We have a customer who builds feed units for one of the big machine-tool makers, and that maker reopens the price every year. They want a servo motor and its matching drive from us, 10,000 sets a year, for level axes, so nothing has to hold with the power off. A set may cost us $200 to build. Shorter and longer motors will follow, so no expensive tool should fix the motor's length. You know us: motor builders with a decent machine shop, winders hard to hire, and little money for big tools.

The motor gives 1.8 kW at 2,000 rpm (8.6 N m), 21.5 N m for a few seconds, and 3,000 rpm at the top. The shaft takes 980 N across its middle plus 392 N along it, either way, for 15,000 hours at 2,000 rpm. The controller must resolve 2 µm on a 10 mm lead screw. It lives in coolant splash, so IP65 with the plugs on. Keep it under 12 kg and within 250 mm behind the mounting face. It bolts to their usual 130 mm square face: four 9 mm holes on a 145 circle, pilot 110 h7 by 5.5. Shaft 22 h6, 55 long, 6 mm key, M6 in the end. Their cables end in size 20 round plugs, 4 and 17 poles.

The drive runs on three-phase 220 V behind a 20 A breaker. Its place in the cabinet is 100 wide, 190 high and 200 deep before cables, and it screws to the back plate with two M5. Their control cables have 26- and 15-pole high-density D-sub plugs. A 12 mm test finger must not reach anything live. The electrician wants to read the status with everything shut, and a sleeve brushing past mustn't change a setting.

# The design

## What the axis asks

Power is 8.6 N m × 209 rad/s = 1.8 kW. The shaft load is the harder case for the structure: 980 N acts 27.5 mm ahead of the mounting face, outside both bearings. The drive must fit a tall, narrow place, so its width is the scarce dimension.

## Getting the torque without winders

| Option | End turns | Result |
|---|---|---|
| Distributed coils | About 20 mm each end, half the 37 mm pole pitch | About 248 mm long; overlapping coils must be inserted and shaped by people or costly machines |
| One coil per tooth, 12 teeth, 8 poles | 9 mm each end | 226 mm long; needle-wound |

Single-tooth coils win on labour. The stack is 122 mm across and 90 long, with a 72 mm rotor. Rated torque means a rotor surface shear of 8.6 / (2 × π/4 × 0.072² × 0.09) = 11.7 kPa.

I estimate 1.05 N m per ampere hot, so 8.2 A rated and 20.5 A at peak. A phase has 96 turns of 0.227 m in 1.57 mm² of copper, about 0.34 ohm hot, so copper loss is 3 × 8.2² × 0.34 = 69 W. At 3,000 rpm the motor generates 1.05 × 314 / √3 = 190 V between lines hot, and 208 V cold, which leaves little over from a 220 V supply. Peak torque is therefore promised only to 2,000 rpm.

Twelve slots and eight poles cog 24 times a turn, every 15 degrees. Two rows of magnets, offset by 7.5 degrees, oppose each other's cogging. The second rotor pack is the first turned over, so one sheet serves both. Glass tape holds the magnets: at 3,000 rpm eight magnets of 41 g pull it with 167 N over 45 × 0.3 mm, or 12 MPa, where cured banding tape bears several hundred.

## A housing that can change length

A die-cast shell would need a large tool for each length, and 1.5 degrees of draft over 162 mm takes 4 mm a side. An extruded aluminium profile is sawn to length and bored. Iron in place of the motor's 2.5 kg of aluminium would add about 4 kg and break the 12 kg limit.

The stator is shrunk in, 0.16 to 0.20 mm tight. Aluminium outgrows steel by 0.0014 mm per kelvin on this diameter, so the grip lasts to about 135 °C. The mean hoop stress is 0.2/122 × 69,000 = 113 MPa. The wall under the flank grooves, 2.6 mm thin, sees more, perhaps past the 170 MPa at which 6063-T6 yields. Before release that stress must be worked out, with shallower grooves or a lighter fit if it yields, and the hot grip tested.

## Carrying 980 N outside the bearings

The bearing centres are 155.5 mm apart and the load hangs 44 mm ahead of the front one. The front bearing carries 980 × (1 + 44/155.5) = 1,257 N, the rear one 277 N. The wave spring adds 130 N to an outward pull, making 522 N of thrust.

- **6305 in front:** equivalent load 0.56 × 1,257 + 1.8 × 522 = 1.64 kN; (22.5/1.64)³ million turns is about 21,000 h.
- **6205:** with 14 kN capacity the same sum gives about 5,200 h. It fails.

The 6305 is locked both ways by shoulders and retaining rings. The 6204 behind floats against the spring, so heat can lengthen the shaft. Shaft bending is 43 N m on 25 mm, or 28 MPa. Even fourfold at the ring groove and shoulder, 112 MPa, it stays below the 250 or so that C45 bears in endless reversals.

Both shields centre on spigots in the housing's bores. The gap from rotor tape to stator is 0.7 mm.

## Counting to 2 µm

A 1,000-line encoder gives 4,000 counts, or 2.5 µm on the screw: too coarse. With 2,500 lines it is 10,000 counts and 1 µm. The hollow-shaft unit sits on the shaft's end stub, and slots in its spring let it be turned to match the magnets.

## A drive 88 mm wide

A heat sink across the back would have an 88 × 168 mm base. Along the side it has 160 × 168, nearly twice as much, so the sink becomes the drive's left wall. Boards stand parallel to it: 36.5 mm of sink, 9 of pillars, 1.6 of board and 35 of capacitors, then the case.

Allowing 4 % loss, the module gives off 72 W. The fan blows on the short fins; the eight tall ones, with 0.078 m² of surface, stand beside its stream, so the temperature rise, braking heat included, is to be worked out and tested. The fan sits in a recess over short fins, so it adds no width. The braking resistor lies outside the case, in the last fin gap.

The display sits behind a smoked window, readable while shut, which also covers the keys. The mains terminals have their own flap.

## How the pieces are made

| Pieces | Material | Process |
|---|---|---|
| Housing, heat sink | 6063-T6 | Extruded, sawn, machined |
| Front flange, rear shield | A356 | Gravity die-cast, turned |
| Encoder cover, power tower | A380 | Pressure die-cast, machined |
| Stator and rotor sheets | M400-50A | Progressive die |
| Shaft | C45 | Turned, milled, seal track hardened, ground |
| Balance rings | 6061-T6 | Turned, drilled |
| Liners, wedges, separators, insulating sheet | PET | Die-cut; liners folded hot |
| End insulators | PA6-GF30 V0 | Moulded |
| Case, front panel, flap, fan guard | PC-ABS V0 | Moulded |
| Window | PC | Moulded |
| Keypad | Silicone | Pressed |
| Tower gasket | NBR | Die-cut |
| Three boards | FR4 | Etched, placed, soldered |

At 10,000 a year small moulds and casting dies should pay, but no tool is priced yet, nor the sheets' progressive die. The profiles keep the two bulkiest metal parts free of a cavity tool. Bearings, seals, encoder, sockets, fan, power module and capacitors are bought.

## Leads and sealing

Three phase leads rise through a 10 mm hole into the power tower and lie there in a loop, so the socket can be lifted for soldering. The earth wire starts at a bare spot on the housing. O-rings seal the three spigots, flat gaskets the tower and sockets, and a lip seal the shaft. In the drive, fan and resistor leads pass the sink through separate grommets.

## Building and opening it

Wind and varnish the stator, heat the housing to 180 °C and slide the stator to its shoulder. Press the rotor into the front flange, guide it into the bore and add the rear shield. Fit and phase the encoder, then close the cover, tower and sockets.

The sink first gets its pillars, braking resistor and thermistor, then the power board, whose module is screwed down through holes in it. Fan and guard follow, then the control board plugs on, then comes the front panel. The case goes on last: its ribs lock the panel's hooks, so four screws open the drive.

## Check against the brief

| Target | Verdict |
|---|---|
| 8.6 N m continuous, 21.5 peak, 3,000 rpm | To be tested; polyester insulation limits the winding to about 130 °C. The torque left at 3,000 rpm, cold and on low mains, is to be worked out |
| 980 N and 392 N, 15,000 h | Bearings met by calculation: about 21,000 h; seal and grease life to be tested |
| 2 µm on a 10 mm screw | Met: 1 µm per count |
| IP65 | To be tested |
| Motor under 12 kg | Estimate 10.7 kg; to be weighed |
| Within 250 mm | Met: 226 |
| Flange, shaft and plugs | Met in nominal size, except that the shaft is 22 only over its outer 48.5 mm: the lead-in cone of a 24 mm seal seat stands 1 mm out of the pilot, which the buyer must be asked about; the h6 and h7 fits are left to the drawings |
| 26- and 15-pole D-sub plugs | Met: a high-density socket for each in the front |
| Drive 100 × 190 × 200 | Met: 88 × 168 × 176.4, dust cap included |
| Two M5 to the back plate | Met, but awkward: the case leaves 52 mm in front of each screw, so it takes a short angled key |
| 20 A breaker | About 10 A rated; 23 A for seconds at peak, to be tested |
| 12 mm finger | Not met: the flap opens by hand onto bare mains screws. To be tested with the flap shut: the wire slot is 7.7 high, which stops the finger's 12 mm body but not its tapered tip, and the screws lie 8 mm behind the slot. A rear vent of 8 × 9 would let the tip in too, so a bar parts it into two slots of 8 × 3.75. Before the drive's release, finger-safe terminals must replace the open strip. The model still has the open strip; the terminals' room behind the flap and their price are to be worked out |
| Status readable, keys covered | Met with the window shut |
| Other motor lengths | Met for housing and sheets; shaft, magnets and slot insulation change |
| Few winders | Served by needle winding; cycle time to be tested |
| $200 a set | Not costed: parts, labour and tools must be priced before release; served by profiles, needle winding, shared rotor sheets and an incremental encoder |

The rear capacitors stand only 1.6 mm from the case's sloped corner. Cans at the top of their tolerance, 31 × 37, would leave 1.9 mm over their vents, where makers ask for about 3, so before release the case must be made 2 mm wider, which its 100 mm allow.

design.py (build123d, millimetres) builds the pieces and their assembly, and ends with product, the parts list, where each made piece names the folder of its shop programs. Its other words: bodies: what moves as one, the first standing still; joins: how the copies of a body hold; joints: a tree, each at 0 in the pose drawn; holds_by: the pair that keeps a setting, or hand, or load; stops: copies that meet at the end of a range; followers: pushed along until they touch; cables: drawn only; order: each copy with the way it comes from, and how far; show: about six seconds of the product at work; window: a spring in windows of both bodies; in_place: wound, tied or threaded where it sits; limbs: a latch, tab or flap that bends as part of its piece; yearly: how many are made in a year; spec: the ratings, loads, sizes and flows of such a product; drives: what moves each axis; tools: tool points with their payload; tolerances: datums, sizes and fits that matter, by piece. Part 1 of 3:

FILE: design.py
"""AC servo set: a 130 mm flange motor, 1.8 kW at 2,000 rpm, and its 220 V book-style drive."""
from functools import cache
from math import acos, atan2, cos, degrees, hypot, radians, sin, sqrt, tan

from build123d import *


STOCK, POURED_STOCK = 0.5, 1  # left for machining on pressure and on gravity die castings
CAST_DRAFT, CORE_DRAFT, DRAFT = 1.5, 2.5, 0.6
SHUT_OFF = 3.5  # the lean of an edge along which a mould's halves shut on each other
EDGE_BREAK = 0.3  # on the machined edges that a hand meets
LEAD_IN, SPIGOT_PLAY, CORE_FIT, BEARING_FIT = 0.5, 0.1, 0.04, 0.01
SHRINK_FIT = 0.2  # the aluminium housing grips the stack up to 135 C, even at the top of its H7 bore
CLEAR = {3: 3.4, 4: 4.5, 5: 5.5, 6: 6.6}  # ISO 273
PITCH = {3: 0.5, 4: 0.7, 5: 0.8, 6: 1.0}
FILM, LOCK_T = 0.15, 0.5  # labels; spring washers, pressed flat

# ---- Motor. Its own frame: z runs back from the mounting face along the shaft, y is up.
FRAME, CORNER_D, CORNER_R, FLANGE_T = 130, 173, 3, 13.5
HALF = FRAME / 2
PILOT_D, PILOT_H, MOUNT_CIRCLE, MOUNT_D = 110, 5.5, 145, 9  # 130 servo flange: PCD 145, pilot 110 h7
DISH_IN, DISH_OUT, DISH_DEPTH = 64, 88, 0.5
TIE_CIRCLE, TIE_FRONT, TIE_REAR = 134, 32, 58  # the tie screws' circle and first angles
TIE_BORE, TIE_SINK, TIE_THREAD = 12.5, 6.5, 16
SEAL_BORE, SEAL_D, SEAL_W = 24, 40, 7
SEAL_END = SEAL_W - PILOT_H
FRONT_BEARING, REAR_BEARING = (25, 62, 17, 11.1), (20, 47, 14, 7.9)  # 6305 and 6204: bore, outside, width and ball
FRONT_ABUTMENT = (32, 55)  # the shoulders of shaft and flange for a 6305
FRONT_SEAT, REAR_SEAT = 8, 165  # where each bearing begins
FRONT_SEAT_END, REAR_SEAT_END = FRONT_SEAT + FRONT_BEARING[2], REAR_SEAT + REAR_BEARING[2]
FRONT_BOSS_D, FRONT_BOSS_END, REAR_BOSS_D, REAR_BOSS_END = 73, 32, 57, 163.5
BORE_RING_D, BORE_RING_W, BORE_RING_T, SHAFT_RING_D, SHAFT_RING_T, RING_PLAY = 65, 5.5, 2, 23.9, 1.2, 0.1  # DIN 472, DIN 471
SPRING_GAP, SPRING_H, SPRING_T = 2, 2.3, 0.5  # the wave washer is drawn a little into both seats
RIB_W, RIB_H, RIB_COUNT = 6, 12, 4
SPIGOT_L, SPIGOT_WALL, GROOVE_LAND = 6.5, 5, 2
REGISTER_L, REGISTER_FIT = 8, [0, 0.03]  # the two spigots that centre the rotor have a transition fit in the housing's H7 bores
HOUSING_RUN_OUT, SEAT_RUN_OUT = 0.035, 0.015  # between the housing's two bores, and of a bearing's seat to its spigot
CORD, GROOVE_W, GROOVE_DEPTH, RING_STRETCH = 2, 2.7, 1.65, 1.7  # O-rings, greased and stretched into their grooves
SEAT_LEAD, RING_LEAD = (LEAD_IN, 2 * LEAD_IN), (0.7, GROOVE_LAND)  # width and length of a bore's lead-in; under 20 degrees for an O-ring

HOUSING_END, SHIELD_END, COVER_END = 176, 186, 226
EXTRUDED_BORE, FRONT_BORE = 119, 120
NOTCH_X, NOTCH_Y = 41.5, 43.5
TOP_GROOVES, TOP_GROOVE_W = (26, 31.5, 37), 3
SIDE_GROOVES, SIDE_GROOVE_W = [6.8 + 4.8 * k for k in range(8)], 2.4
SHELF_GROOVES, SHELF_GROOVE_W, SHELF_GROOVE_DEPTH = (52.5, 56.5, 60.5), 1.8, 1.1
FLUTE_DEPTH, LEAST_WALL, PROFILE_R = 2.5, 2.6, 0.5
NAMEPLATE_AT = 92
SHIELD_WEB = 5
COVER_D, COVER_BORE, COVER_WALL = 90, 84, 3
COVER_CIRCLE, EAR_D, EAR_T, COVER_THREAD = 104, 11, 4, 9.5
PRY_SPAN, PRY_W, PRY_FROM, PRY_GAP = 101, 10, 45.5, 1.5  # a screwdriver under two lugs lifts the cover off its O-ring

TOWER_AT, TOWER_W, TOWER_H, TOWER_FLOOR = 153, 39, 24.9, 2.5
TOWER_POCKET, TOWER_POCKET_R, TOWER_OPENING, LEAD_HOLE, LEAD_AT = 31, 10.5, (14, 25), 10, (0, 4.5)
STEP_W, STEP_OUT, STEP_H = 34, 4, 20
TOWER_SCREWS = [(x, y) for x in (-10.5, 10.5) for y in (-4.5, 4.5)]
EARTH_STUD, EARTH_SEAT, EARTH_SINK = (0, -8), 11, 0.2  # the earth lug lies on a bare spot face of the housing
LUG_D, LUG_BARREL, LUG_H, LUG_ANGLE = 8, 5.8, 6, 45
LOOP_R, LOOP_FOOT, LOOP_RISE = 11.5, 6.2, 2.2  # the leads lie coiled in the tower, so that the socket lifts 50 for soldering
FEEDBACK_AT, FEEDBACK_TOP, FEEDBACK_POCKET = 206, 67.5, 27
GASKET_T, GASKET_GAP = 1, 0.8
TOWER_LAND, LIMITER_D = 28, 4.3  # metal under each screw limits the gaskets' squeeze
SOCKET_W, SOCKET_T, SOCKET_PITCH, BARREL_D, BARREL_H = 38, 4, 29.4, 31.8, 18.5  # MIL-DTL-5015, shell 20
SOCKET_SCREWS = [(x * SOCKET_PITCH / 2, y * SOCKET_PITCH / 2) for x in (-1, 1) for y in (-1, 1)]
SOCKET_THREAD, SOCKET_BACK, CUP_L, CONTACT_AT = 7, 7, 4, 4
CAP_D, BRIM_D, BRIM_T, TAB_L, TAB_ANGLE, STRAP_ANGLE = 35.5, 39, 2.5, 8.5, 8, 160

STATOR_D, STATOR_BORE, SLOTS, TOOTH_W = 122, 74, 12, 10.5
SLOT_MOUTH, SLOT_NECK, SLOT_TOP, SLOT_FLOOR, SLOT_R = 3, 38.3, 40, 54.5, 1
SEAM_W, SEAM_DEPTH = 5, 2.4  # three grooves for the welds, the upper one for a pin
SHEET_T, SHEETS, STACK_START = 0.5, 180, 46
STACK = SHEET_T * SHEETS
STACK_END = STACK_START + STACK
PIN_D, PIN_L, PIN_HOLE, PIN_AT = 4, 6, 3.97, 117  # in before the stack, which it guides; the fit carries the torque
LINER_T, INSULATOR_T, INSULATOR_D, INSULATOR_H = 0.25, 2, 118, 9
COIL_IN, COIL_CREST, COIL_OUT, COIL_LEAD = 41, 52.7, 54, 4  # a coil starts and ends so many degrees off its tooth
NEEDLE_LANE = SLOT_MOUTH  # stays free between two coils; the enamelled wire fills 61 % of a coil
WEDGE_AT, WEDGE_W, WEDGE_T = 40.5, 10.3, 0.5
SEPARATOR_L, SEPARATOR_T = 110, 0.5  # parts the two phases in a slot, out to their end turns
SEPARATOR_W = SLOT_FLOOR - LINER_T - WEDGE_AT - WEDGE_T
ROTOR_D, CORE_D, CORE_BORE, POLES, SKEW = 72, 58, 36, 8, 7.5
MAGNET_ARC, MAGNET_EDGE, WRAP_T = 43, 2.4, 0.3
TONGUE_W, TONGUE_H = 5.9, 1.8
POLE_RIB_W, POLE_RIB_H = 0.9, 0.6  # ribs between the magnets set them to the keyway
MAGNET_ANGLES = [360 * k / POLES + side * SKEW / 2 for side in (-1, 1) for k in range(POLES)]
BALANCE_D, BALANCE_T, BALANCE_CIRCLE, BALANCE_HOLE, BALANCE_HOLES = 68, 5, 54, 5, 12
BALANCE_BORE = CORE_BORE - 0.02  # aluminium grows faster than the shaft

SHAFT_D, SHAFT_OUT, SHAFT_SHOULDER, SHAFT_THREAD = 22, 55, -6.5, 18
KEY_W, KEY_L, KEY_BACK, KEYWAY_W, KEYWAY_DEPTH, KEY_ANGLE = 6, 28, 0.5, 5.97, 3.5, 12  # DIN 6885, keyway P9
COLLAR_D, COLLAR_W, NECK_D, STUB_D, STUB_START, SHAFT_END, STUB_THREAD = 39, 4, 15, 9, 189, 204, 9
CORE_START, CORE_END = STACK_START - BALANCE_T, STACK_END + BALANCE_T + 1.5
STUB_FLAT, STUB_FLAT_L, HUB_PLAY = 3.5, 10, 0.02  # the flat lies in line with the keyways and sets the encoder's tracks to the magnets
ENCODER_D, ENCODER_L, ENCODER_HUB, ENCODER_RISE = 48, 24, 16, 8
ENCODER_AT, ENCODER_LAND = SHIELD_END + 1, (52, 73)  # a faced ring on the shield
GIMBAL, GIMBAL_H, LEAF_AT, LEAF_W = (34, 52), 6, 27, 8  # the encoder's spring
WING_SPAN, WING_W, WING_T, WING_TRIM = 64, 20, 0.2, 10  # its slots let the encoder turn so many degrees each way
HUB_END = SHAFT_END + 3

# ---- Drive. Its own frame: x from the fin tips, y from the sink's front face, z up.
DRIVE_AT = (-182, 62, 0)
DRIVE_H, SINK_DEPTH, FIN_H, SINK_FACE = 168, 160, 29, 36.5
FRONT_FIN, REAR_FIN, LEG_T, LEG_END = 6.5, 3, 4, 78.5
FIN_TIP, FIN_ROOT, SHORT_TIP, POST_FIN = 2.2, 2.8, 21, 6
TALL_FINS, SHORT_FINS = (16, 26, *(101 + 9.4 * k for k in range(6))), (49, 59, 69, 79)
LEG_HOLE_D, LEG_HOLES = 6, [(72.5, 162.5), (72.5, 5.5)]
FAN_Y, FAN_Z, FAN_W, FAN_T, FAN_PITCH = 64, 44.5, 60, 15, 50  # 60 mm fan frame
FAN_FACE = SHORT_TIP - FAN_T
FAN_SCREWS = [(s * FAN_PITCH / 2, s * FAN_PITCH / 2) for s in (-1, 1)]
FAN_PEGS = [(-x, y) for x, y in FAN_SCREWS]
FAN_THREAD, FAN_LEAD, GROMMET_D, FAN_COUPLING = 9, (95.8, 81), 5, (15, 6, 5)
GUARD_W, GUARD_H, GUARD_FACE_H, GUARD_STEP, GUARD_SINK, GUARD_R = 70, 87, 74, 3, 3.6, 2.3
GUARD_INSIDE_R = 1.2
GRILLE_RINGS, SPOKES, SPOKE_W, SPOKE_ANGLE = ((13, 19.5), (21.7, 28.5)), 5, 2.2, 41
GUARD_GROOVES, GUARD_GROOVE_W, GUARD_GROOVE_DEPTH, GUARD_GROOVE_END = (14, 20, 26), 2.5, 0.3, 29.5
GUARD_SLOTS, GUARD_SLOT_PITCH, GUARD_SLOT_L, GUARD_SLOT_W, GUARD_SLOT_AT = 8, 7.8, 12, 4, 12.7

CASE_WALL, CASE_W, NOSE_W, NOSE_L, CASE_STEP_AT, CASE_STEP = 2, 51.5, 41.5, 10.2, 104, 12
CASE_END = SINK_DEPTH - LEG_T - 0.3
MOUTH_LEAN, MOUTH_LAND, MOUTH_BEVEL = 0.45, 0.1, 20  # the case's open end; its two walls are bevelled inside
VENTS, VENT_FIRST, VENT_PITCH, VENT_W, VENT_MID, VENT_L, VENT_BOW, VENT_BOW_L = 11, 23.5, 7, 2.8, 21.5, 33, 3.2, 20
VENT_BRIDGES, VENT_BRIDGE_W = 17.5, 1.5
REAR_VENTS = [(138, 146, z, z + 3.75) for z in (15.5, 20.75)]  # the bar between them keeps a fingertip out
SIDE_VENTS, SIDE_VENT_L = [(102 + k * VENT_PITCH, z) for k in range(6) for z in (30, 104)], 16  # air for the bus capacitors
WALL, THIN, SEAM = 1.8, 1.5, 0.3
ROOT_R = 0.6  # at ribs, bosses and hooks; corners between walls are rounded with half the wall
PANEL_LEFT, PANEL_RIGHT, PANEL_TOP, PANEL_D = 23, 78, 166.8, 14.5
PANEL_MID = (PANEL_LEFT + PANEL_RIGHT) / 2
WINDOW_FOOT, WINDOW_HEEL, WINDOW_BROW, SHOULDER, RIM_T = 133, 138, 162.4, 4.4, 2.3
WINDOW_PIVOT, WINDOW_ROOF, HOOD_TOP, HOOD_D = (163, 7), 1.2, 159.5, 11.5
CHEEK_INSET, CHEEK_W, CHEEK_R = 2.35, 3, 2.3  # carry the window's hinge pins
BAY, BAY_FLOOR = (49.7, 68, 5.9, 114), 7
FLAP_FOOT, FLAP_TOP, FLAP_RIGHT, FLAP_GAP, FLAP_SILL = 13.3, 101.7, 47.3, 1.9, 5
FLAP_LEGS = ((FLAP_FOOT + SEAM, 15.6), (97, FLAP_TOP - SEAM))
FLAP_CATCHES = ((FLAP_LEGS[0][0], 16.2), FLAP_LEGS[1])
FLAP_PIVOT, KNUCKLE_R, KNUCKLE_W = (42.8, 10.4), 2.6, 3
HINGE_PIN, HINGE_EYE, HINGE_THROAT = 3, 3.2, 2.3
HINGE_FLATS, CLIP_ANGLE = 2.6, 45  # a lid clips over the flats of its pins only when half open
HINGE_CORD, HINGE_GAP = 1, 0.8  # a rubber ring on each pin is squeezed between cheek and lid
SILL_LIP, SILL_LIP_H = 0.5, 0.9  # the flap's two catches snap under it and let go at about 6 N
SNAP_X, SNAP_T, SNAP_BARB, SNAP_CREST, SNAP_TIP, SNAP_ANGLE = 25.5, 1.2, 0.5, 3.65, 2.3, 40
DETENT, DETENT_SLIT = (139, 154, 5.2, 8.9), 0.8  # a dimpled spring in each side of the hood; they free the window at about 4 N
NUB_AT, NUB_R, NUB_H, NUB_L = (141, 7), 2, 0.8, 4
FLAP_ENDS, PANEL_FLANKS = ((FLAP_FOOT, 1), (FLAP_TOP, -1)), ((PANEL_LEFT, 1), (PANEL_RIGHT, -1))  # each with the way inward
TONGUE_OUT, TONGUE_IN, BARB, CATCH_AT, CATCH_W = 3.8, 6.2, 1.2, 7, 1.3
LAMP_AT, LAMP_HOLE = (39.8, 109.2), 4.5
PORT_X, SERIAL_PORTS, CONTROL_PORT, FEEDBACK_PORT, PORT_FACE = 58.7, (90.2, 104.4), 61, 23.8, 7.4
SHELL_A, SHELL_E = (39.2, 33.3, 24.7), (30.8, 25, 16.4)  # IEC 60807-3: flange, jack screws, shell
DSUB_PEGS, KEY_HOLE, KEYPAD_T, PLUNGER_D, SWITCH_H = 4.3, 5.6, 0.7, 3.5, 2.5
DIGITS_AT, DIGIT_PITCH, KEYS = 149.7, 7.5, [(PANEL_MID + 8 * (k - 1.5), 140) for k in range(4)]

BOARD_T, LOW_PILLAR, MID_PILLAR, TALL_PILLAR = 1.6, 9, 18, 35
POWER_X = SINK_FACE + LOW_PILLAR
POWER_TOP = POWER_X + BOARD_T
CONTROL_X = POWER_TOP + MID_PILLAR
CONTROL_POSTS = [(y, z) for y in (21, 74) for z in (13, 141)]
CASE_POSTS = [(21, 156), (96, 12), (145, 22), (145, 146)]
POWER_OUTLINE = [(-7, 7), (101, 7), (101, 16), (151, 16), (151, 26), (148, 26), (148, 36), (151, 36), (151, 152), (138, 152),
                 (138, 139), (124, 139), (124, 152), (101, 152), (101, 161), (2, 161), (2, 116), (-7, 116)]
FOIL_T, FOIL_HOLE, FOIL_SLOT = 0.25, 6.5, 4
FOIL_OUTLINE = [(2, 16), (14, 16), (14, 5.5), (101, 5.5), (101, 15.5), (152, 15.5), (152, 27), (147.5, 27), (147.5, 35), (152, 35),
                (152, 152.5), (138.5, 152.5), (138.5, 136), (2, 136)]
CONTROL_OUTLINE = [(-4.9, 7), (80, 7), (80, 146), (8, 146), (8, 114), (-4.9, 114)]
DISPLAY_OUTLINE, DISPLAY_Z = (27.4, 73.6, 117, 157), 2.7
DISPLAY_SCREWS = [(x, z) for x in (30.7, 70.3) for z in (122, 137.5)]
POLE_PITCH, FIRST_POLE, STRIP_X, STRIP_PINS = 7.62, 27.5, 33.5, -3.5
TERMINALS = {name: FIRST_POLE + k * POLE_PITCH for k, name in enumerate("L1C L2C R S T B P U V W".split())}
MODULE_AT, MODULE_SIZE, MODULE_ROWS, MODULE_PITCH, ACCESS_D = (64, TERMINALS["P"]), (34, 85, 5.7), 38, 78, 9
MODULE_SCREWS = [(MODULE_AT[0], MODULE_AT[1] + s * MODULE_PITCH / 2) for s in (-1, 1)]
POWER_PINS = [(-MODULE_ROWS / 2, k * POLE_PITCH) for k in range(-4, 5)] + [(MODULE_ROWS / 2, k * POLE_PITCH) for k in (-5, -4)]
GATE_PINS = [(MODULE_ROWS / 2, z) for z in (-23.2, -20.7, -14.7, -12.2, -6.2, -3.7, *(5.3 + 2.5 * k for k in range(14)))]
PIN_ROWS = [[(MODULE_AT[0] + y, MODULE_AT[1] + z) for y, z in ends] for ends in ((POWER_PINS[0], POWER_PINS[8]), (POWER_PINS[9], GATE_PINS[-1]))]
FOIL_POSTS = CONTROL_POSTS[::2] + CASE_POSTS[1:]
BUS_CAPS, BUS_CAP_D, BUS_CAP_H = [(134.5, 42.5), (134.5, 73.5), (104, 50.5), (104, 81.5)], 30, 35  # with room for cans of 31 x 37
VARISTORS = [(y, TERMINALS[pole] + POLE_PITCH / 2) for y, pole in ((11, "R"), (27, "S"), (37, "L1C"))]  # between their leads
VARISTOR_D, VARISTOR_T, VARISTOR_OUT = 12, 5, 8  # they lie flat, 10 below the control board's parts
VARISTOR_PINS = [[(y, z + s * POLE_PITCH / 2) for s in (-1, 1)] for y, z in VARISTORS]
RESISTOR_AT, RESISTOR_SIZE, RESISTOR_PITCH = (17, 95), (20, 110, 6), 100  # outside the case, on the rear fin
RESISTOR_SCREWS = [(RESISTOR_AT[0], RESISTOR_AT[1] + s * RESISTOR_PITCH / 2) for s in (-1, 1)]
RESISTOR_LEAD, SUNK_HEAD, SUNK_BY = (152.1, 31), 6.72, 0.1  # ISO 10642 heads lie below the mounting face
THERMISTOR_AT, LUG_T, WASHER_T = (96, 110), 0.8, 0.8
EARTH_FRONT, EARTH_SIDE, EARTH_THREAD = (32.7, 18), (126, 6), 11
EARTH_RISE = FLAP_SILL + 1  # a straight ring lug on the front screw clears the sill
FAN_PLUG, THERMISTOR_PLUG, BRAKE_PLUG, PLUG_H = (113, 147.5), (102, 146), (129, 21.5), 9.8
BRAKE_PINS = [(BRAKE_PLUG[0] + s * 3.96, BRAKE_PLUG[1]) for s in (-1, 1)]  # JST VH
STACK_HEADER, RIBBON_CONTROL, RIBBON_DISPLAY = (47, 138), (72, 126), (59.5, 121.5)
SINK_M3 = CONTROL_POSTS + CASE_POSTS + [THERMISTOR_AT]
SINK_M4 = MODULE_SCREWS + [EARTH_SIDE]

UP = (Align.CENTER, Align.CENTER, Align.MIN)
DOWN = (Align.CENTER, Align.CENTER, Align.MAX)
CUT, KEEP = Mode.SUBTRACT, Mode.INTERSECT


# ---- Sketches

def polar(r, angle):
    return r * cos(radians(angle)), r * sin(radians(angle))


def on_circle(d, first, count=4):
    return [polar(d / 2, first + 360 * k / count) for k in range(count)]


def outline(points, plane=Plane.XY):
    """A polygon; a third number in a corner is its radius."""
    with BuildSketch(plane) as s:
        Polygon(*[p[:2] for p in points], align=None)
        for r in sorted({p[2] for p in points if len(p) > 2}):
            corners = [p for p in points if p[2:] == (r,)]
            fillet([v for v in s.vertices() if any(hypot(v.X - p[0], v.Y - p[1]) < 1e-4 for p in corners)], r)
    return s.sketch


def half_section(points):
    return outline(points, Plane.XZ)


def oblong(x0, x1, y0, y1, at=0, r=0, plane=Plane.XY):
    with BuildSketch(plane.offset(at)) as s:
        with Locations(((x0 + x1) / 2, (y0 + y1) / 2)):
            Rectangle(x1 - x0, y1 - y0)
        if r:
            fillet(s.vertices(), r)
    return s.sketch


def centred(w, h, at=0, r=0, plane=Plane.XY):
    return oblong(-w / 2, w / 2, -h / 2, h / 2, at, r, plane)


def ring_section(bore, d, z0, z1):
    return oblong(bore / 2, d / 2, z0, z1, plane=Plane.XZ)


def discs(d, spots=((0, 0),), at=0, plane=Plane.XY):
    with BuildSketch(plane.offset(at)) as s:
        with Locations(*spots):
            Circle(d / 2)
    return s.sketch


def hexagons(across, spots=((0, 0),), at=0):
    with BuildSketch(Plane.XY.offset(at)) as s:
        with Locations(*spots):
            RegularPolygon(across / 2, 6, major_radius=False)
    return s.sketch


def creases(part):
    """The edges at which two faces meet at an angle."""
    normals = {}
    for face in part.faces():
        for edge in face.edges():
            normals.setdefault(edge, []).append(face.normal_at(edge @ 0.5))
    return [edge for edge, (a, *others) in normals.items() if any(a.get_angle(b) > 5 for b in others)]


def level_face(part, z):
    """The largest face that lies level at z."""
    return part.faces().filter_by(Plane.XY).filter_by_position(Axis.Z, z - 0.01, z + 0.01).sort_by(SortBy.AREA)[-1]


def motor_top(station, height):
    """A level plane over the motor, its y toward the flange."""
    return Plane(origin=(0, height, station), x_dir=(1, 0, 0), z_dir=(0, 1, 0))


def spigot_contour(bore, face, way, length=REGISTER_L, play=0):
    """Radius and z of a spigot with its lead-in, from its end out over the joint face."""
    r, end = (bore - play) / 2, face + way * length
    return [(r - SPIGOT_WALL - 2, end), (r - LEAD_IN, end), (r, end - way * 2 * LEAD_IN), (r, face), (CORNER_D / 2 + 1, face)]


def seat_contour(d, mouth, floor, inner, lead=SEAT_LEAD):
    """Radius and z of a bored seat, from its lead-in to the inner edge of its shoulder."""
    way = 1 if floor > mouth else -1
    return [(d / 2 + lead[0], mouth), (d / 2, mouth + way * lead[1]), (d / 2, floor), (inner / 2, floor)]


def seal_groove(bore, face, way):
    """Root diameter and both flanks of the O-ring groove in a spigot."""
    return (bore - 2 * GROOVE_DEPTH, *sorted((face + way * GROOVE_LAND, face + way * (GROOVE_LAND + GROOVE_W))))


PILOT_CONTOUR = [(SEAL_D / 2 + LEAD_IN, -PILOT_H), (PILOT_D / 2 - LEAD_IN, -PILOT_H), (PILOT_D / 2, LEAD_IN - PILOT_H),
                 (PILOT_D / 2, 0), (CORNER_D / 2 + 1, 0)]
SEAL_SEAT = seat_contour(SEAL_D, -PILOT_H, SEAL_END, 34)
FRONT_SPIGOT, FRONT_GROOVE = spigot_contour(FRONT_BORE, FLANGE_T, 1), seal_groove(FRONT_BORE, FLANGE_T, 1)
FRONT_BEARING_SEAT = seat_contour(FRONT_BEARING[1], FRONT_BOSS_END, FRONT_SEAT, FRONT_ABUTMENT[1] - 4)
BORE_RING_GROOVE = (BORE_RING_D, FRONT_SEAT_END, FRONT_SEAT_END + BORE_RING_T + RING_PLAY)
REAR_SPIGOT, REAR_GROOVE = spigot_contour(STATOR_D, HOUSING_END, -1), seal_groove(STATOR_D, HOUSING_END, -1)
REAR_BEARING_SEAT = seat_contour(REAR_BEARING[1], REAR_BOSS_END, REAR_SEAT_END + SPRING_GAP, 35)
COVER_SPIGOT, COVER_GROOVE = spigot_contour(COVER_BORE, SHIELD_END, 1, SPIGOT_L, SPIGOT_PLAY), seal_groove(COVER_BORE, SHIELD_END, 1)
COVER_SEAT = seat_contour(COVER_BORE, SHIELD_END, SHIELD_END + SPIGOT_L + 0.5, 80, RING_LEAD)
ENCODER_SEAT = seat_contour(ENCODER_LAND[1], ENCODER_AT + 3, ENCODER_AT, ENCODER_LAND[0] - 4)
HOUSING_BORE = seat_contour(STATOR_D, HOUSING_END, STACK_START, FRONT_BORE, RING_LEAD) + [(FRONT_BORE / 2, FLANGE_T + RING_LEAD[1]),
                                                                                          (FRONT_BORE / 2 + RING_LEAD[0], FLANGE_T)]
SHAFT_RING_GROOVE = (SHAFT_RING_D, FRONT_SEAT - SHAFT_RING_T - RING_PLAY, FRONT_SEAT)
SHAFT_STEPS = [  # diameter, from, to
    (SHAFT_D, -SHAFT_OUT, SHAFT_SHOULDER), (SEAL_BORE, SHAFT_SHOULDER, SEAL_END + 2),
    (FRONT_BEARING[0] + BEARING_FIT, SEAL_END + 2, FRONT_SEAT_END), (FRONT_ABUTMENT[0], FRONT_SEAT_END, CORE_START - COLLAR_W),
    (COLLAR_D, CORE_START - COLLAR_W, CORE_START), (CORE_BORE + CORE_FIT, CORE_START, CORE_END),
    (REAR_BEARING[0] + 6, CORE_END, REAR_SEAT), (REAR_BEARING[0] + BEARING_FIT, REAR_SEAT, REAR_SEAT_END + 1),
    (NECK_D, REAR_SEAT_END + 1, STUB_START), (STUB_D, STUB_START, SHAFT_END)]


def shaft_contour():
    """Radius and z along the shaft, with a lead-in on every outer corner."""
    sizes, points = [0, *(d for d, _, _ in SHAFT_STEPS), 0], []
    for (d, z0, z1), before, after in zip(SHAFT_STEPS, sizes, sizes[2:]):
        if before < d <= before + 2:  # a small step is all lead-in
            points += [(d / 2, z0 + d - before)]
        else:
            points += [(d / 2 - LEAD_IN, z0), (d / 2, z0 + LEAD_IN)] if before < d else [(d / 2, z0)]
        points += [(d / 2, z1 - LEAD_IN), (d / 2 - LEAD_IN, z1)] if after < d else [(d / 2, z1)]
    return points


def slot_outline():
    """One stator slot on the x axis, between teeth with parallel flanks."""
    half = radians(180 / SLOTS)
    flank = lambda x: x * tan(half) - TOOTH_W / 2 / cos(half)
    side = [(STATOR_BORE / 2 - 1, SLOT_MOUTH / 2), (SLOT_NECK, SLOT_MOUTH / 2), (SLOT_TOP, flank(SLOT_TOP)),
            (SLOT_FLOOR, flank(SLOT_FLOOR), SLOT_R)]
    return [(x, -y, *r) for x, y, *r in side] + side[::-1]


def notched_square(at):
    """The motor's body, its corners notched to clear the mounting bolts."""
    with BuildSketch(Plane.XY.offset(at)) as s:
        Rectangle(2 * NOTCH_X, FRAME)
        Rectangle(FRAME, 2 * NOTCH_Y)
        Circle(HALF - 0.2)
        fillet(s.vertices(), 1)
    return s.sketch


@cache
def housing_profile():
    with BuildSketch() as s:
        add(notched_square(0))
        Circle(EXTRUDED_BORE / 2, mode=CUT)
        quarters = [(a, b) for a in (-1, 1) for b in (-1, 1)]
        with Locations(*[(a * x, b * HALF) for x in TOP_GROOVES for a, b in quarters]):
            RectangleRounded(TOP_GROOVE_W, 2 * FLUTE_DEPTH, PROFILE_R, mode=CUT)
        with Locations(*[(a * x, b * NOTCH_Y) for x in SHELF_GROOVES for a, b in quarters]):
            RectangleRounded(SHELF_GROOVE_W, 2 * SHELF_GROOVE_DEPTH, PROFILE_R, mode=CUT)
        for y in SIDE_GROOVES:
            depth = min(FLUTE_DEPTH, HALF - sqrt((STATOR_D / 2 + LEAST_WALL) ** 2 - y ** 2))
            with Locations(*[(a * HALF, b * y) for a, b in quarters]):
                RectangleRounded(2 * depth, SIDE_GROOVE_W, PROFILE_R, mode=CUT)
        rounded = s.edges().filter_by(GeomType.CIRCLE).vertices()
        fillet([v for v in s.vertices() if v not in rounded], PROFILE_R)
    return s.sketch


def sink_outline():
    fins = [(y, 0, FIN_TIP, FIN_ROOT) for y in TALL_FINS] + [(y, SHORT_TIP, FIN_TIP, FIN_ROOT) for y in SHORT_FINS]
    fins += [(FAN_Y + y, SHORT_TIP, POST_FIN, POST_FIN) for y, _ in FAN_SCREWS]
    leg, rear = SINK_DEPTH - LEG_T, SINK_DEPTH - REAR_FIN
    points = [(SINK_FACE, 0, PROFILE_R), (0, 0, PROFILE_R), (0, FRONT_FIN, PROFILE_R), (FIN_H, FRONT_FIN, 1)]
    for y, tip, thin, thick in sorted(fins):
        points += [(FIN_H, y - thick / 2, 1), (tip, y - thin / 2, PROFILE_R), (tip, y + thin / 2, PROFILE_R), (FIN_H, y + thick / 2, 1)]
    return points + [(FIN_H, rear, 1), (0, rear, PROFILE_R), (0, SINK_DEPTH, PROFILE_R), (LEG_END, SINK_DEPTH, PROFILE_R),
                     (LEG_END, leg, PROFILE_R), (SINK_FACE, leg, 0.4)]


def hinge_pin(plane, pivot, tilt=0):
    with BuildSketch(plane) as s:
        with Locations(pivot):
            Circle(HINGE_PIN / 2)
            Rectangle(HINGE_FLATS, 2 * HINGE_PIN, rotation=tilt, mode=KEEP)
    return s.sketch


def hinge_eye(plane, tilt=0):
    """An eye at the plane's origin that clips over a hinge pin; untilted, its throat opens toward -y."""
    with BuildSketch(plane) as s:
        Circle(HINGE_EYE / 2)
        t = HINGE_THROAT / 2
        Polygon((t, 0), (-t, 0), (-t, -1.4), (-t - 0.7, -3), (t + 0.7, -3), (t, -1.4), align=None, rotation=tilt)
    return s.sketch


# ---- Motor: frame

@cache
def flange_casting():
    s = POURED_STOCK
    face, spigot, boss, seat = -PILOT_H - s, FRONT_BORE / 2 + s, FRONT_BOSS_D / 2, FRONT_BEARING[1] / 2 - s
    rim, end, seal, dish = FRONT_BORE / 2 - SPIGOT_WALL, FLANGE_T + REGISTER_L + s, SEAL_D / 2 - s, DISH_DEPTH - PILOT_H
    with BuildPart() as p:
        with BuildSketch(Plane.XY.offset(-s)) as plate:
            Rectangle(FRAME, FRAME)
            Circle(CORNER_D / 2, mode=KEEP)
            fillet(plate.vertices(), CORNER_R)
        extrude(amount=FLANGE_T + 2 * s, taper=CAST_DRAFT)
        Hole(FRONT_BORE / 2 - 1)
        # pilot, spigot, web and bearing boss; the flanks of the pilot's dish slope at 45 degrees and leave no sharp edge
        revolve(half_section([
            (seal, face), (DISH_IN / 2 - s, face), (DISH_IN / 2 + DISH_DEPTH, dish), (DISH_OUT / 2 - DISH_DEPTH, dish),
            (DISH_OUT / 2 + s, face), (PILOT_D / 2 + s, face), (PILOT_D / 2 + s + 0.3, -s), (spigot + 0.3, -s),
            (spigot + 0.3, FLANGE_T + s), (spigot, end), (rim, end), (rim - 0.7, 5, 3), (rim - 7, 0, 3), (boss + 1, 0, 2),
            (boss, FRONT_BOSS_END + s), (seat, FRONT_BOSS_END + s), (seat - 0.75, FRONT_SEAT + s),
            (FRONT_ABUTMENT[1] / 2, FRONT_SEAT + s), (FRONT_ABUTMENT[1] / 2 - 0.4, SEAL_END + 2.5, 1.5), (seal - 0.7, SEAL_END + 2.5),
            (seal - 1, SEAL_END - s), (seal - 0.4, SEAL_END - s)]), Axis.Z)
        rib = extrude(oblong(boss - 1, rim + 1, -RIB_W / 2, RIB_W / 2, -0.2), RIB_H, taper=3, mode=Mode.PRIVATE)
        with PolarLocations(0, RIB_COUNT, 45):
            add(rib)
    return p.part


def make_front_flange():
    with BuildPart() as p:
        add(flange_casting())
        turned = PILOT_CONTOUR + FRONT_SPIGOT[::-1] + [(FRONT_BOSS_D / 2 + 2, FRONT_BOSS_END)] + FRONT_BEARING_SEAT
        revolve(half_section(turned + [(SEAL_SEAT[-1][0], FRONT_SEAT - 1)] + SEAL_SEAT[:0:-1]), Axis.Z, mode=KEEP)
        revolve(ring_section(FRONT_GROOVE[0], FRAME, *FRONT_GROOVE[1:]), Axis.Z, mode=CUT)
        revolve(ring_section(SEAL_D, *BORE_RING_GROOVE), Axis.Z, mode=CUT)
        extrude(discs(MOUNT_D, on_circle(MOUNT_CIRCLE, 45)), FLANGE_T, mode=CUT)
        extrude(discs(CLEAR[6], on_circle(TIE_CIRCLE, TIE_FRONT)), FLANGE_T, mode=CUT)
        extrude(discs(TIE_BORE, on_circle(TIE_CIRCLE, TIE_FRONT)), TIE_SINK, mode=CUT)
        for z in (0, FLANGE_T):  # rim and holes, on both faces
            face = level_face(p.part, z)
            chamfer(face.edges() - face.inner_wires().sort_by(SortBy.LENGTH)[-1].edges(), EDGE_BREAK)
    return p.part


def make_housing():
    # The edge break that the mill cuts round the ribs at both ends is not drawn
    with BuildPart() as p:
        extrude(Plane.XY.offset(FLANGE_T) * housing_profile(), HOUSING_END - FLANGE_T)
        revolve(half_section(HOUSING_BORE + [(0, FLANGE_T), (0, HOUSING_END)]), Axis.Z, mode=CUT)
        for d, first, face, way in ((6, TIE_FRONT, FLANGE_T, 1), (5, TIE_REAR, HOUSING_END, -1)):
            extrude(discs(d, on_circle(TIE_CIRCLE, first), face), way * TIE_THREAD, mode=CUT)
            extrude(discs(d - PITCH[d], on_circle(TIE_CIRCLE, first), face), way * (TIE_THREAD + 3 * PITCH[d]), mode=CUT)
        top = motor_top(TOWER_AT, HALF)
        for d, spots in ((LEAD_HOLE, [LEAD_AT]), (3, TOWER_SCREWS), (4, [EARTH_STUD]), (PIN_HOLE, [(0, TOWER_AT - PIN_AT)])):
            extrude(discs(d, spots, plane=top), -8, mode=CUT)
        extrude(discs(EARTH_SEAT, [EARTH_STUD], plane=top), -EARTH_SINK, mode=CUT)
    return p.part


@cache
def shield_casting():
    s = POURED_STOCK
    spigot, rim, boss, seat = STATOR_D / 2 + s, STATOR_D / 2 - SPIGOT_WALL, REAR_BOSS_D / 2, REAR_BEARING[1] / 2 - s
    nose, web, floor = HOUSING_END - REGISTER_L - s, SHIELD_END - SHIELD_WEB, REAR_SEAT_END + SPRING_GAP
    collar, tail, land = COVER_BORE / 2 + s, SHIELD_END + SPIGOT_L + s, ENCODER_LAND[0] / 2
    with BuildPart() as p:
        extrude(notched_square(HOUSING_END - s), SHIELD_END - HOUSING_END + 2 * s, taper=CAST_DRAFT)
        extrude(discs(STATOR_D - 2), COVER_END, mode=CUT)
        # bearing boss, web, a spigot each for housing and cover, and the encoder's land
        revolve(half_section([
            (NECK_D / 2 + 0.5, floor + 1), (seat - 4, floor + 1), (seat - 3.5, floor - s), (seat - 0.7, floor - s),
            (seat, REAR_BOSS_END - s), (boss, REAR_BOSS_END - s), (boss + 0.8, web, 1), (rim - 0.7, web, 1), (rim, nose),
            (spigot, nose), (spigot + 0.3, HOUSING_END - s), (spigot + 0.3, SHIELD_END + s), (collar + 0.3, SHIELD_END + s),
            (collar, tail), (collar - SPIGOT_WALL, tail), (collar - SPIGOT_WALL - 0.4, ENCODER_AT + s, 1), (land, ENCODER_AT + s),
            (land - 1, SHIELD_END, 1), (NECK_D / 2 + 0.9, SHIELD_END)]), Axis.Z)
        rib = extrude(oblong(boss - 1, COVER_CIRCLE / 2, -RIB_W / 2, RIB_W / 2, web + 1), -8, taper=3.5, mode=Mode.PRIVATE)
        lug = extrude(oblong(COVER_CIRCLE / 2 - 5, rim + 2.5, -5, 5, web + 1, 3), -11, taper=3, mode=Mode.PRIVATE)
        with PolarLocations(0, RIB_COUNT, 45):
            add([rib, lug])
    return p.part


def make_rear_shield():
    with BuildPart() as p:
        add(shield_casting())
        turned = REAR_BEARING_SEAT[::-1] + [(REAR_BOSS_D / 2 + 2, REAR_BOSS_END)] + REAR_SPIGOT + COVER_SPIGOT[::-1]
        revolve(half_section(turned + [(0, turned[-1][1]), (0, turned[0][1])]), Axis.Z, mode=KEEP)
        for z in (HOUSING_END, SHIELD_END):
            chamfer(level_face(p.part, z).outer_wire().edges(), EDGE_BREAK)
        extrude(discs(ENCODER_LAND[1], at=ENCODER_AT), SPIGOT_L, mode=CUT)
        for root, z0, z1 in (REAR_GROOVE, COVER_GROOVE):
            revolve(ring_section(root, FRAME, z0, z1), Axis.Z, mode=CUT)
        extrude(discs(CLEAR[5], on_circle(TIE_CIRCLE, TIE_REAR), HOUSING_END), SHIELD_END - HOUSING_END, mode=CUT)
        extrude(discs(4, on_circle(COVER_CIRCLE, 45), SHIELD_END), -COVER_THREAD, mode=CUT)
        extrude(discs(4 - PITCH[4], on_circle(COVER_CIRCLE, 45), SHIELD_END), -COVER_THREAD - 3 * PITCH[4], mode=CUT)
        extrude(discs(3, on_circle(WING_SPAN, 0, 2), ENCODER_AT), SHIELD_END - SHIELD_WEB - 1 - ENCODER_AT, mode=CUT)
    return p.part


@cache
def cover_room():
    with BuildPart() as p:
        extrude(discs(COVER_BORE - 2 * STOCK, at=SHIELD_END - STOCK), COVER_END - COVER_WALL - SHIELD_END + STOCK, taper=1.6)
        fillet(p.edges().sort_by(Axis.Z)[-1], 1.5)
    return p.part


@cache
def cover_casting():
    mouth = SHIELD_END - STOCK
    with BuildPart() as p:
        extrude(discs(COVER_D, at=mouth), COVER_END - mouth, taper=1)
        fillet(p.edges().sort_by(Axis.Z)[-1], 3)
        extrude(oblong(-TOWER_W / 2, TOWER_W / 2, 0, FEEDBACK_TOP + 1, mouth), COVER_END - mouth, taper=0.8)
        with BuildSketch(Plane.XY.offset(mouth)):
            with PolarLocations(COVER_CIRCLE / 2 - 6, 4, 45):
                SlotCenterToCenter(12, EAR_D)
        extrude(amount=EAR_T + STOCK, taper=CORE_DRAFT)
        extrude(centred(PRY_SPAN, PRY_W, mouth, 2), EAR_T + PRY_GAP, taper=CORE_DRAFT)
        add(cover_room(), mode=CUT)
        extrude(centred(FEEDBACK_POCKET, FEEDBACK_POCKET, 2, 4, motor_top(FEEDBACK_AT, FEEDBACK_TOP)), -36, taper=2, mode=CUT)
    return p.part


def make_encoder_cover():
    top = motor_top(FEEDBACK_AT, FEEDBACK_TOP)
    with BuildPart() as p:
        add(cover_casting())
        split(bisect_by=Plane.XY.offset(SHIELD_END))
        split(bisect_by=top, keep=Keep.BOTTOM)
        revolve(half_section(COVER_SEAT + [(COVER_SEAT[-1][0], SHIELD_END)]), Axis.Z, mode=CUT)
        extrude(discs(CLEAR[4], on_circle(COVER_CIRCLE, 45), SHIELD_END), EAR_T, mode=CUT)
        with Locations((0, 0, SHIELD_END)), PolarLocations(PRY_FROM, 2):
            Box(PRY_W, 2 * PRY_W, PRY_GAP, align=(Align.MIN, Align.CENTER, Align.MIN), mode=CUT)
        extrude(discs(3, SOCKET_SCREWS, plane=top), -SOCKET_THREAD, mode=CUT)
        extrude(discs(3 - PITCH[3], SOCKET_SCREWS, plane=top), -SOCKET_THREAD - 3 * PITCH[3], mode=CUT)
    return p.part


@cache
def step_room():
    """The tower's step is cored from below."""
    with BuildPart() as p:
        extrude(oblong(3 - STEP_W / 2, STEP_W / 2 - 3, TOWER_POCKET / 2 + 1.3, TOWER_W / 2 + STEP_OUT - 2.3, r=2), STEP_H - 4, taper=CORE_DRAFT)
        fillet(p.edges().group_by(Axis.Z)[-1], 0.8)
    return p.part


@cache
def tower_opening():
    """Through the floor, round the lead bush and the earth lug."""
    with BuildPart() as p:
        extrude(centred(*TOWER_OPENING, -GASKET_GAP, 5), GASKET_GAP + TOWER_FLOOR, taper=-6)
    return p.part


@cache
def tower_casting():
    with BuildPart() as p:
        extrude(oblong(-STEP_W / 2, STEP_W / 2, 0, TOWER_W / 2 + STEP_OUT, r=2.5), STEP_H, taper=1.2)
        fillet(p.edges().group_by(Axis.Z)[-1], 1.5)
        extrude(centred(TOWER_W, TOWER_W, r=2.5), TOWER_H, taper=1.2)
        extrude(centred(TOWER_POCKET, TOWER_POCKET, TOWER_H, TOWER_POCKET_R), TOWER_FLOOR - TOWER_H, taper=2.1, mode=CUT)
        fillet(p.edges().filter_by_position(Axis.Z, TOWER_FLOOR - 0.1, TOWER_FLOOR + 0.1), 0.8)
        extrude(centred(TOWER_LAND, TOWER_LAND, r=3), -GASKET_GAP, taper=5)
        add([step_room(), tower_opening()], mode=CUT)
    return p.part


def make_power_tower():
    with BuildPart() as p:
        add(tower_casting())
        extrude(discs(CLEAR[3], TOWER_SCREWS, -GASKET_GAP), GASKET_GAP + TOWER_FLOOR, mode=CUT)
        extrude(discs(3, SOCKET_SCREWS, TOWER_H), -SOCKET_THREAD, mode=CUT)
        extrude(discs(3 - PITCH[3], SOCKET_SCREWS, TOWER_H), -SOCKET_THREAD - 3 * PITCH[3], mode=CUT)
    return p.part


def make_tower_gasket():
    with BuildPart() as p:
        extrude(centred(TOWER_W, TOWER_W, r=2.5), GASKET_T)
        extrude(centred(TOWER_LAND + 1, TOWER_LAND + 1, r=3.5), GASKET_T, mode=CUT)
    return p.part


# ---- Motor: stator and rotor

def make_stator_sheet():
    slot = outline(slot_outline())
    with BuildPart() as p:
        with BuildSketch():
            Circle((STATOR_D + SHRINK_FIT) / 2)
            Circle(STATOR_BORE / 2, mode=CUT)
            with PolarLocations(0, SLOTS, 180 / SLOTS):
                add(slot, mode=CUT)
            with PolarLocations(STATOR_D / 2, 4):
                Rectangle(2 * SEAM_DEPTH, SEAM_W, mode=CUT)
        extrude(amount=SHEET_T)
    return p.part


def make_slot_liner():
    flanks = slot_outline()[2:6]
    with BuildPart() as p:
        with BuildSketch() as s:
            add(outline([flanks[0][:2], *flanks[1:3], flanks[3][:2]]))
            offset(s.face(), -LINER_T, mode=CUT)
            Rectangle(2 * SLOT_TOP + 4 * LINER_T, STATOR_D, mode=CUT)
        extrude(amount=STACK + 2 * INSULATOR_T)
    return p.part


def make_slot_wedge():
    with BuildPart() as p:
        extrude(centred(WEDGE_W, STACK + 2 * INSULATOR_T, r=1), WEDGE_T)
    return p.part


def make_phase_separator():
    with BuildPart() as p:
        extrude(centred(SEPARATOR_W, SEPARATOR_L, r=2), SEPARATOR_T)
    return p.part


def make_end_insulator():
    slot, rim = outline(slot_outline()), INSULATOR_D / 2
    with BuildPart() as p:
        revolve(half_section([(STATOR_BORE / 2 + 0.5, 0), (rim, 0), (rim - 0.15, INSULATOR_H), (rim - 1.65, INSULATOR_H),
                              (rim - 1.8, INSULATOR_T, 0.5), (STATOR_BORE / 2 + 0.6, INSULATOR_T)]), Axis.Z)
        with BuildSketch():
            with PolarLocations(0, SLOTS, 180 / SLOTS):
                add(slot)
        extrude(amount=INSULATOR_T, mode=CUT)
        # a lip on each tooth keeps its coil out of the bore
        with BuildSketch(Plane.XY.offset(INSULATOR_T)):
            with PolarLocations(COIL_IN - 1.2, SLOTS):
                Rectangle(1.8, TOOTH_W - 0.3)
        extrude(amount=INSULATOR_H - INSULATOR_T, taper=1)
    return p.part


def coil_build(r):
    """How thick a coil lies on its tooth at that radius: up to the needle's lane, or to the slot's floor."""
    half = radians(180 / SLOTS)
    lane, floor = r * tan(half) - NEEDLE_LANE / 2 / cos(half), (SLOT_FLOOR - LINER_T - r * cos(half)) / sin(half)
    return min(lane, floor) - TOOTH_W / 2 - LINER_T


def make_coil():
    wide, long = TOOTH_W + 2 * LINER_T, STACK + 2 * INSULATOR_T
    with BuildPart() as p:
        loft([centred(wide + 2 * coil_build(r), long + 2 * coil_build(r), r, coil_build(r), Plane.YZ)
              for r in (COIL_IN, COIL_CREST, COIL_OUT)], ruled=True)
        extrude(centred(wide, long, plane=Plane.YZ), STATOR_D / 2, mode=CUT)
    return p.part


def make_shaft():
    with BuildPart() as p:
        revolve(half_section([(0, -SHAFT_OUT), *shaft_contour(), (0, SHAFT_END)]), Axis.Z)
        revolve(ring_section(SHAFT_RING_D, COLLAR_D, *SHAFT_RING_GROOVE[1:]), Axis.Z, mode=CUT)
        # both keyways run out at an end of their seat
        with BuildSketch(motor_top(-SHAFT_OUT, SHAFT_D / 2 - KEYWAY_DEPTH)):
            SlotOverall(2 * (KEY_L + KEY_BACK), KEYWAY_W, rotation=90)
        extrude(amount=KEY_W, mode=CUT)
        with BuildSketch(motor_top(CORE_END, CORE_BORE / 2 - TONGUE_H - 0.2)):
            SlotCenterToCenter(2 * (CORE_END - STACK_START), KEY_W, rotation=90)
        extrude(amount=KEY_W, mode=CUT)
        extrude(oblong(-STUB_D, STUB_D, STUB_FLAT, STUB_D, SHAFT_END), -STUB_FLAT_L, mode=CUT)
        for d, end, depth, way in ((6, -SHAFT_OUT, SHAFT_THREAD, 1), (4, SHAFT_END, STUB_THREAD, -1)):
            extrude(discs(d, at=end), way * depth, mode=CUT)
            extrude(discs(d - PITCH[d], at=end), way * (depth + 3 * PITCH[d]), mode=CUT)
    return p.part


def make_rotor_sheet():
    """The middle between two ribs stands half the skew off the tongue; the rear pack is turned over."""
    with BuildPart() as p:
        with BuildSketch():
            Circle(CORE_D / 2)
            Circle(CORE_BORE / 2, mode=CUT)
            with Locations((0, CORE_BORE / 2)):
                RectangleRounded(TONGUE_W, 2 * TONGUE_H, 0.3)
            with PolarLocations(CORE_D / 2, POLES, MAGNET_ANGLES[0] + 180 / POLES):
                RectangleRounded(2 * POLE_RIB_H, POLE_RIB_W, 0.3)
        extrude(amount=SHEET_T)
    return p.part


def make_balance_ring():
    with BuildPart() as p:
        revolve(ring_section(BALANCE_BORE, BALANCE_D, 0, BALANCE_T), Axis.Z)
        chamfer(p.edges().filter_by(GeomType.CIRCLE), LEAD_IN)
        extrude(discs(BALANCE_HOLE, on_circle(BALANCE_CIRCLE, 0, BALANCE_HOLES)), BALANCE_T, mode=CUT)
    return p.part


def make_magnet():
    seat, edge, a = CORE_D / 2, CORE_D / 2 + MAGNET_EDGE, MAGNET_ARC / 2
    with BuildPart() as p:
        with BuildSketch():
            with BuildLine():
                ThreePointArc(polar(edge, -a), (ROTOR_D / 2, 0), polar(edge, a))
                Line(polar(edge, a), polar(seat, a))
                ThreePointArc(polar(seat, a), (seat, 0), polar(seat, -a))
                Line(polar(seat, -a), polar(edge, -a))
            make_face()
        extrude(amount=STACK / 2)
    return p.part


def make_ring(bore, d, width, edge=0):
    with BuildPart() as p:
        revolve(ring_section(bore, d, 0, width), Axis.Z)
        if edge:
            chamfer(p.edges().filter_by(GeomType.CIRCLE), edge)
    return p.part

# ---- Motor: bought parts

def make_bearing_inner(bore, d, width, ball):
    """The inner ring with the balls in their cage."""
    track = (bore + d) / 2
    with BuildPart() as p:
        add(make_ring(bore, track - 0.6 * ball, width, 0.3))
        revolve(ring_section(track - 3, track + 3, width / 2 - 0.6, width / 2 + 0.6), Axis.Z)
        with Locations((0, 0, width / 2)), PolarLocations(track / 2, round(1.9 * track / ball)):
            Sphere(ball / 2)
    return p.part


def make_bearing_outer(bore, d, width, ball):
    """The outer ring with its two seals."""
    track = (bore + d) / 2
    with BuildPart() as p:
        add(make_ring(track + 0.6 * ball, d, width, 0.3))
        with Locations((0, 0, width / 2)):
            Torus(track / 2, ball / 2 + 0.03, mode=CUT)
        for z in (0.5, width - 1.5):
            revolve(ring_section(track - 0.6 * ball + 0.2, d - 2, z, z + 1), Axis.Z)
    return p.part


def make_retaining_ring(bore, d, t, eyes):
    with BuildPart() as p:
        revolve(ring_section(bore, d, 0, t), Axis.Z)
        extrude(oblong(0, d, -2, 2), t, mode=CUT)
        extrude(discs(eyes, [((bore + d) / 4 - 0.2, y) for y in (-4, 4)]), t, mode=CUT)
    return p.part


def make_wave_spring():
    d, rise = REAR_BEARING[1] - 0.6, (SPRING_H - SPRING_T) / 2
    wave = [(2.5 * k, rise * (1 + cos(radians(45 * k)))) for k in range(-12, 13)]
    with BuildPart() as p:
        with BuildSketch(Plane.XZ):
            with BuildLine():
                under, over = Spline(*wave), Spline(*[(x, z + SPRING_T) for x, z in wave])
                Line(under @ 0, over @ 0)
                Line(under @ 1, over @ 1)
            make_face()
        extrude(amount=d, both=True)
        revolve(ring_section(d - 7, d, -1, SPRING_H + 1), Axis.Z, mode=KEEP)
    return p.part


def make_shaft_seal():
    lip, rim = SEAL_BORE / 2, SEAL_D / 2
    with BuildPart() as p:
        revolve(half_section([(lip, 0.3), (lip + 2, 0.3), (lip + 2.5, 1), (rim - 3.5, 1), (rim - 3, 0), (rim - 0.3, 0), (rim, 0.3),
                              (rim, SEAL_W - 0.5), (rim - 0.5, SEAL_W), (rim - 1.8, SEAL_W), (rim - 1.8, 2.8), (lip + 2.6, 2.8),
                              (lip + 2.6, 6), (lip + 1, 6), (lip - 0.3, 5), (lip + 1, 2.5), (lip, 1)]), Axis.Z)
    return p.part


def make_o_ring(bore, cord=CORD):
    with BuildPart() as p:
        Torus((bore + cord) / 2, cord / 2)
    return p.part


def make_key():
    with BuildPart() as p:
        with BuildSketch():
            SlotOverall(KEY_L, KEY_W, rotation=90)
        extrude(amount=KEY_W)
        chamfer(p.edges().filter_by(Plane.XY), 0.3)
    return p.part


def make_stator_pin():
    with BuildPart() as p:
        Cylinder(PIN_D / 2, PIN_L, align=UP)
        chamfer(p.edges().filter_by(GeomType.CIRCLE), 0.3)
    return p.part


def make_encoder():
    """The body rides on its hub, clear of the shield's land on z = 0; two pads take the spring, and its plug is below."""
    with BuildPart() as p:
        extrude(discs(ENCODER_D, at=ENCODER_RISE), ENCODER_L)
        fillet(p.edges().sort_by(Axis.Z)[-1], 2)
        extrude(centred(LEAF_W, 2 * LEAF_AT, 2 * GIMBAL_H), 3)
        extrude(oblong(-9, 9, -ENCODER_D / 2 - 5, 0, FEEDBACK_AT - ENCODER_AT - 3), 6)
        extrude(discs(ENCODER_HUB + 0.1), ENCODER_RISE + ENCODER_L, mode=CUT)
    return p.part


def make_encoder_spring():
    """Holds the body against turning only: the ring gives along the shaft, and a pair of leaves each way across it."""
    out, top = LEAF_AT + WING_T, GIMBAL_H + WING_T
    with BuildPart() as p:
        with BuildSketch():
            Circle(ENCODER_LAND[1] / 2 - 0.6)
            Rectangle(ENCODER_LAND[1], WING_W, mode=KEEP)
            Rectangle(2 * LEAF_AT, WING_W, mode=CUT)
            for wing in (0, 180):
                SlotArc(Edge.make_circle(WING_SPAN / 2, start_angle=wing - WING_TRIM, end_angle=wing + WING_TRIM), CLEAR[3], mode=CUT)
        extrude(amount=WING_T)
        with BuildSketch(Plane.XY.offset(GIMBAL_H)):
            Circle(GIMBAL[1] / 2)
            Rectangle(2 * out, LEAF_W)
            Rectangle(LEAF_W, 2 * out)
            Circle(GIMBAL[0] / 2, mode=CUT)
        extrude(amount=WING_T)
        for first, foot, high in ((0, 0, top), (90, GIMBAL_H, GIMBAL_H + 3)):
            with Locations((0, 0, foot)), PolarLocations(LEAF_AT + WING_T / 2, 2, first):
                Box(WING_T, LEAF_W, high, align=UP)
    return p.part


def make_encoder_hub():
    floor = SHAFT_END - STUB_START + 0.5
    with BuildPart() as p:
        revolve(ring_section(CLEAR[4], ENCODER_HUB, 0, HUB_END - STUB_START), Axis.Z)
        extrude(discs(STUB_D + HUB_PLAY), floor, mode=CUT)
        extrude(oblong(-STUB_D / 2, STUB_D / 2, STUB_FLAT + HUB_PLAY, STUB_D / 2 + 1, floor), 1 - STUB_FLAT_L)
        chamfer(p.edges().group_by(Axis.Z)[0], LEAD_IN)
    return p.part


def make_round_socket(contacts, d):
    with BuildPart() as p:
        extrude(centred(SOCKET_W, SOCKET_W, r=2.5), SOCKET_T)
        extrude(discs(BARREL_D, at=SOCKET_T), BARREL_H)
        extrude(discs(BARREL_D - 5, at=SOCKET_T + 3), BARREL_H, mode=CUT)
        extrude(oblong(-1, 1, BARREL_D / 2 - 3.8, BARREL_D / 2 - 2, SOCKET_T), BARREL_H - 1)  # key
        extrude(discs(23), -SOCKET_BACK)
        extrude(discs(d, contacts, -SOCKET_BACK - CUP_L), SOCKET_BACK + CUP_L + BARREL_H)
        extrude(discs(CLEAR[3], SOCKET_SCREWS), SOCKET_T, mode=CUT)
    return p.part


def make_socket_gasket():
    with BuildPart() as p:
        extrude(centred(SOCKET_W, SOCKET_W, r=2.5), GASKET_T)
        extrude(discs(25), GASKET_T, mode=CUT)
        extrude(discs(LIMITER_D + 0.1, SOCKET_SCREWS), GASKET_T, mode=CUT)
    return p.part


def make_dust_cap():
    top, brim = BARREL_H + BRIM_T, BRIM_D / 2
    with BuildPart() as p:
        revolve(half_section([(BARREL_D / 2, 0), (CAP_D / 2 - 0.8, 0), (CAP_D / 2, BARREL_H), (brim, BARREL_H, 0.5), (brim, top, 1),
                              (brim - 5, top), (brim - 5.5, top - 0.5), (0, top - 0.5), (0, BARREL_H), (BARREL_D / 2 - 0.2, BARREL_H)]), Axis.Z)
        pull_tab = [(brim - 2, -6), (brim + TAB_L, -2.3, 2), (brim + TAB_L, 2.3, 2), (brim - 2, 6)]
        extrude(outline(pull_tab, Plane.XY.rotated((0, 0, TAB_ANGLE)).offset(BARREL_H + 0.2)), 1.8)
        with BuildSketch(Plane.XZ.rotated((0, 0, STRAP_ANGLE))):  # tether
            with BuildLine():
                Polyline((brim + 1, top - 0.3), (brim - 2, top - 0.3), (brim - 2, top - 1.8), (brim + 0.2, top - 1.8))
                ThreePointArc((brim + 0.2, top - 1.8), (brim + 3.6, top / 2), (brim + 0.8, 1.7))
                Polyline((brim + 0.8, 1.7), (brim - 3, 1.7), (brim - 3, 0.2), (brim + 1.8, 0.2))
                ThreePointArc((brim + 1.8, 0.2), (brim + 5.2, top / 2), (brim + 1, top - 0.3))
            make_face()
        extrude(amount=2.5, both=True)
    return p.part


def make_label(w, h):
    with BuildPart() as p:
        extrude(centred(w, h, r=1.2), FILM)
    return p.part


def make_oval_label():
    with BuildPart() as p:
        with BuildSketch():
            Ellipse(12, 8)
        extrude(amount=FILM)
    return p.part


# ---- Screws

def make_cap_screw(d, length):
    head, key = {4: (7, 3), 5: (8.5, 4), 6: (10, 5)}[d]
    with BuildPart() as p:
        Cylinder(head / 2, d, align=UP)
        Cylinder(d / 2, length, align=DOWN)
        ends = p.edges().filter_by(GeomType.CIRCLE).sort_by(Axis.Z)
        chamfer([ends[0], ends[-1]], d / 10)
        extrude(hexagons(key, at=d), -0.55 * d, mode=CUT)
    return p.part


def make_pan_screw(d, length, pointed=False):
    head, high = {2.2: (4.2, 1.8), 3: (5.6, 2.4), 4: (8, 3.1)}[d]
    tip, run = (0.1 * d, 0.8 * d) if pointed else (0.38 * d, 0.12 * d)
    with BuildPart() as p:
        revolve(half_section([(0, -length), (tip, -length), (d / 2, run - length), (d / 2, 0), (head / 2, 0),
                              (head / 2, high, high / 2), (0, high)]), Axis.Z)
        with BuildSketch(Plane.XY.offset(high)):
            Rectangle(0.9 * d, d / 4)
            Rectangle(d / 4, 0.9 * d)
        extrude(amount=-0.55 * high, mode=CUT)
    return p.part


def make_sunk_screw(d, length):
    head = SUNK_HEAD / 2
    with BuildPart() as p:
        revolve(half_section([(0, -length), (0.4 * d, -length), (d / 2, 0.1 * d - length), (d / 2, d / 2 - head), (head, 0), (0, 0)]), Axis.Z)
        extrude(hexagons(2), -1.3, mode=CUT)
    return p.part


def make_pillar(length):
    with BuildPart() as p:
        extrude(hexagons(5.5), length)
        Cylinder(1.5, 6, align=DOWN)
        extrude(discs(3, at=length), -7.5, mode=CUT)
    return p.part
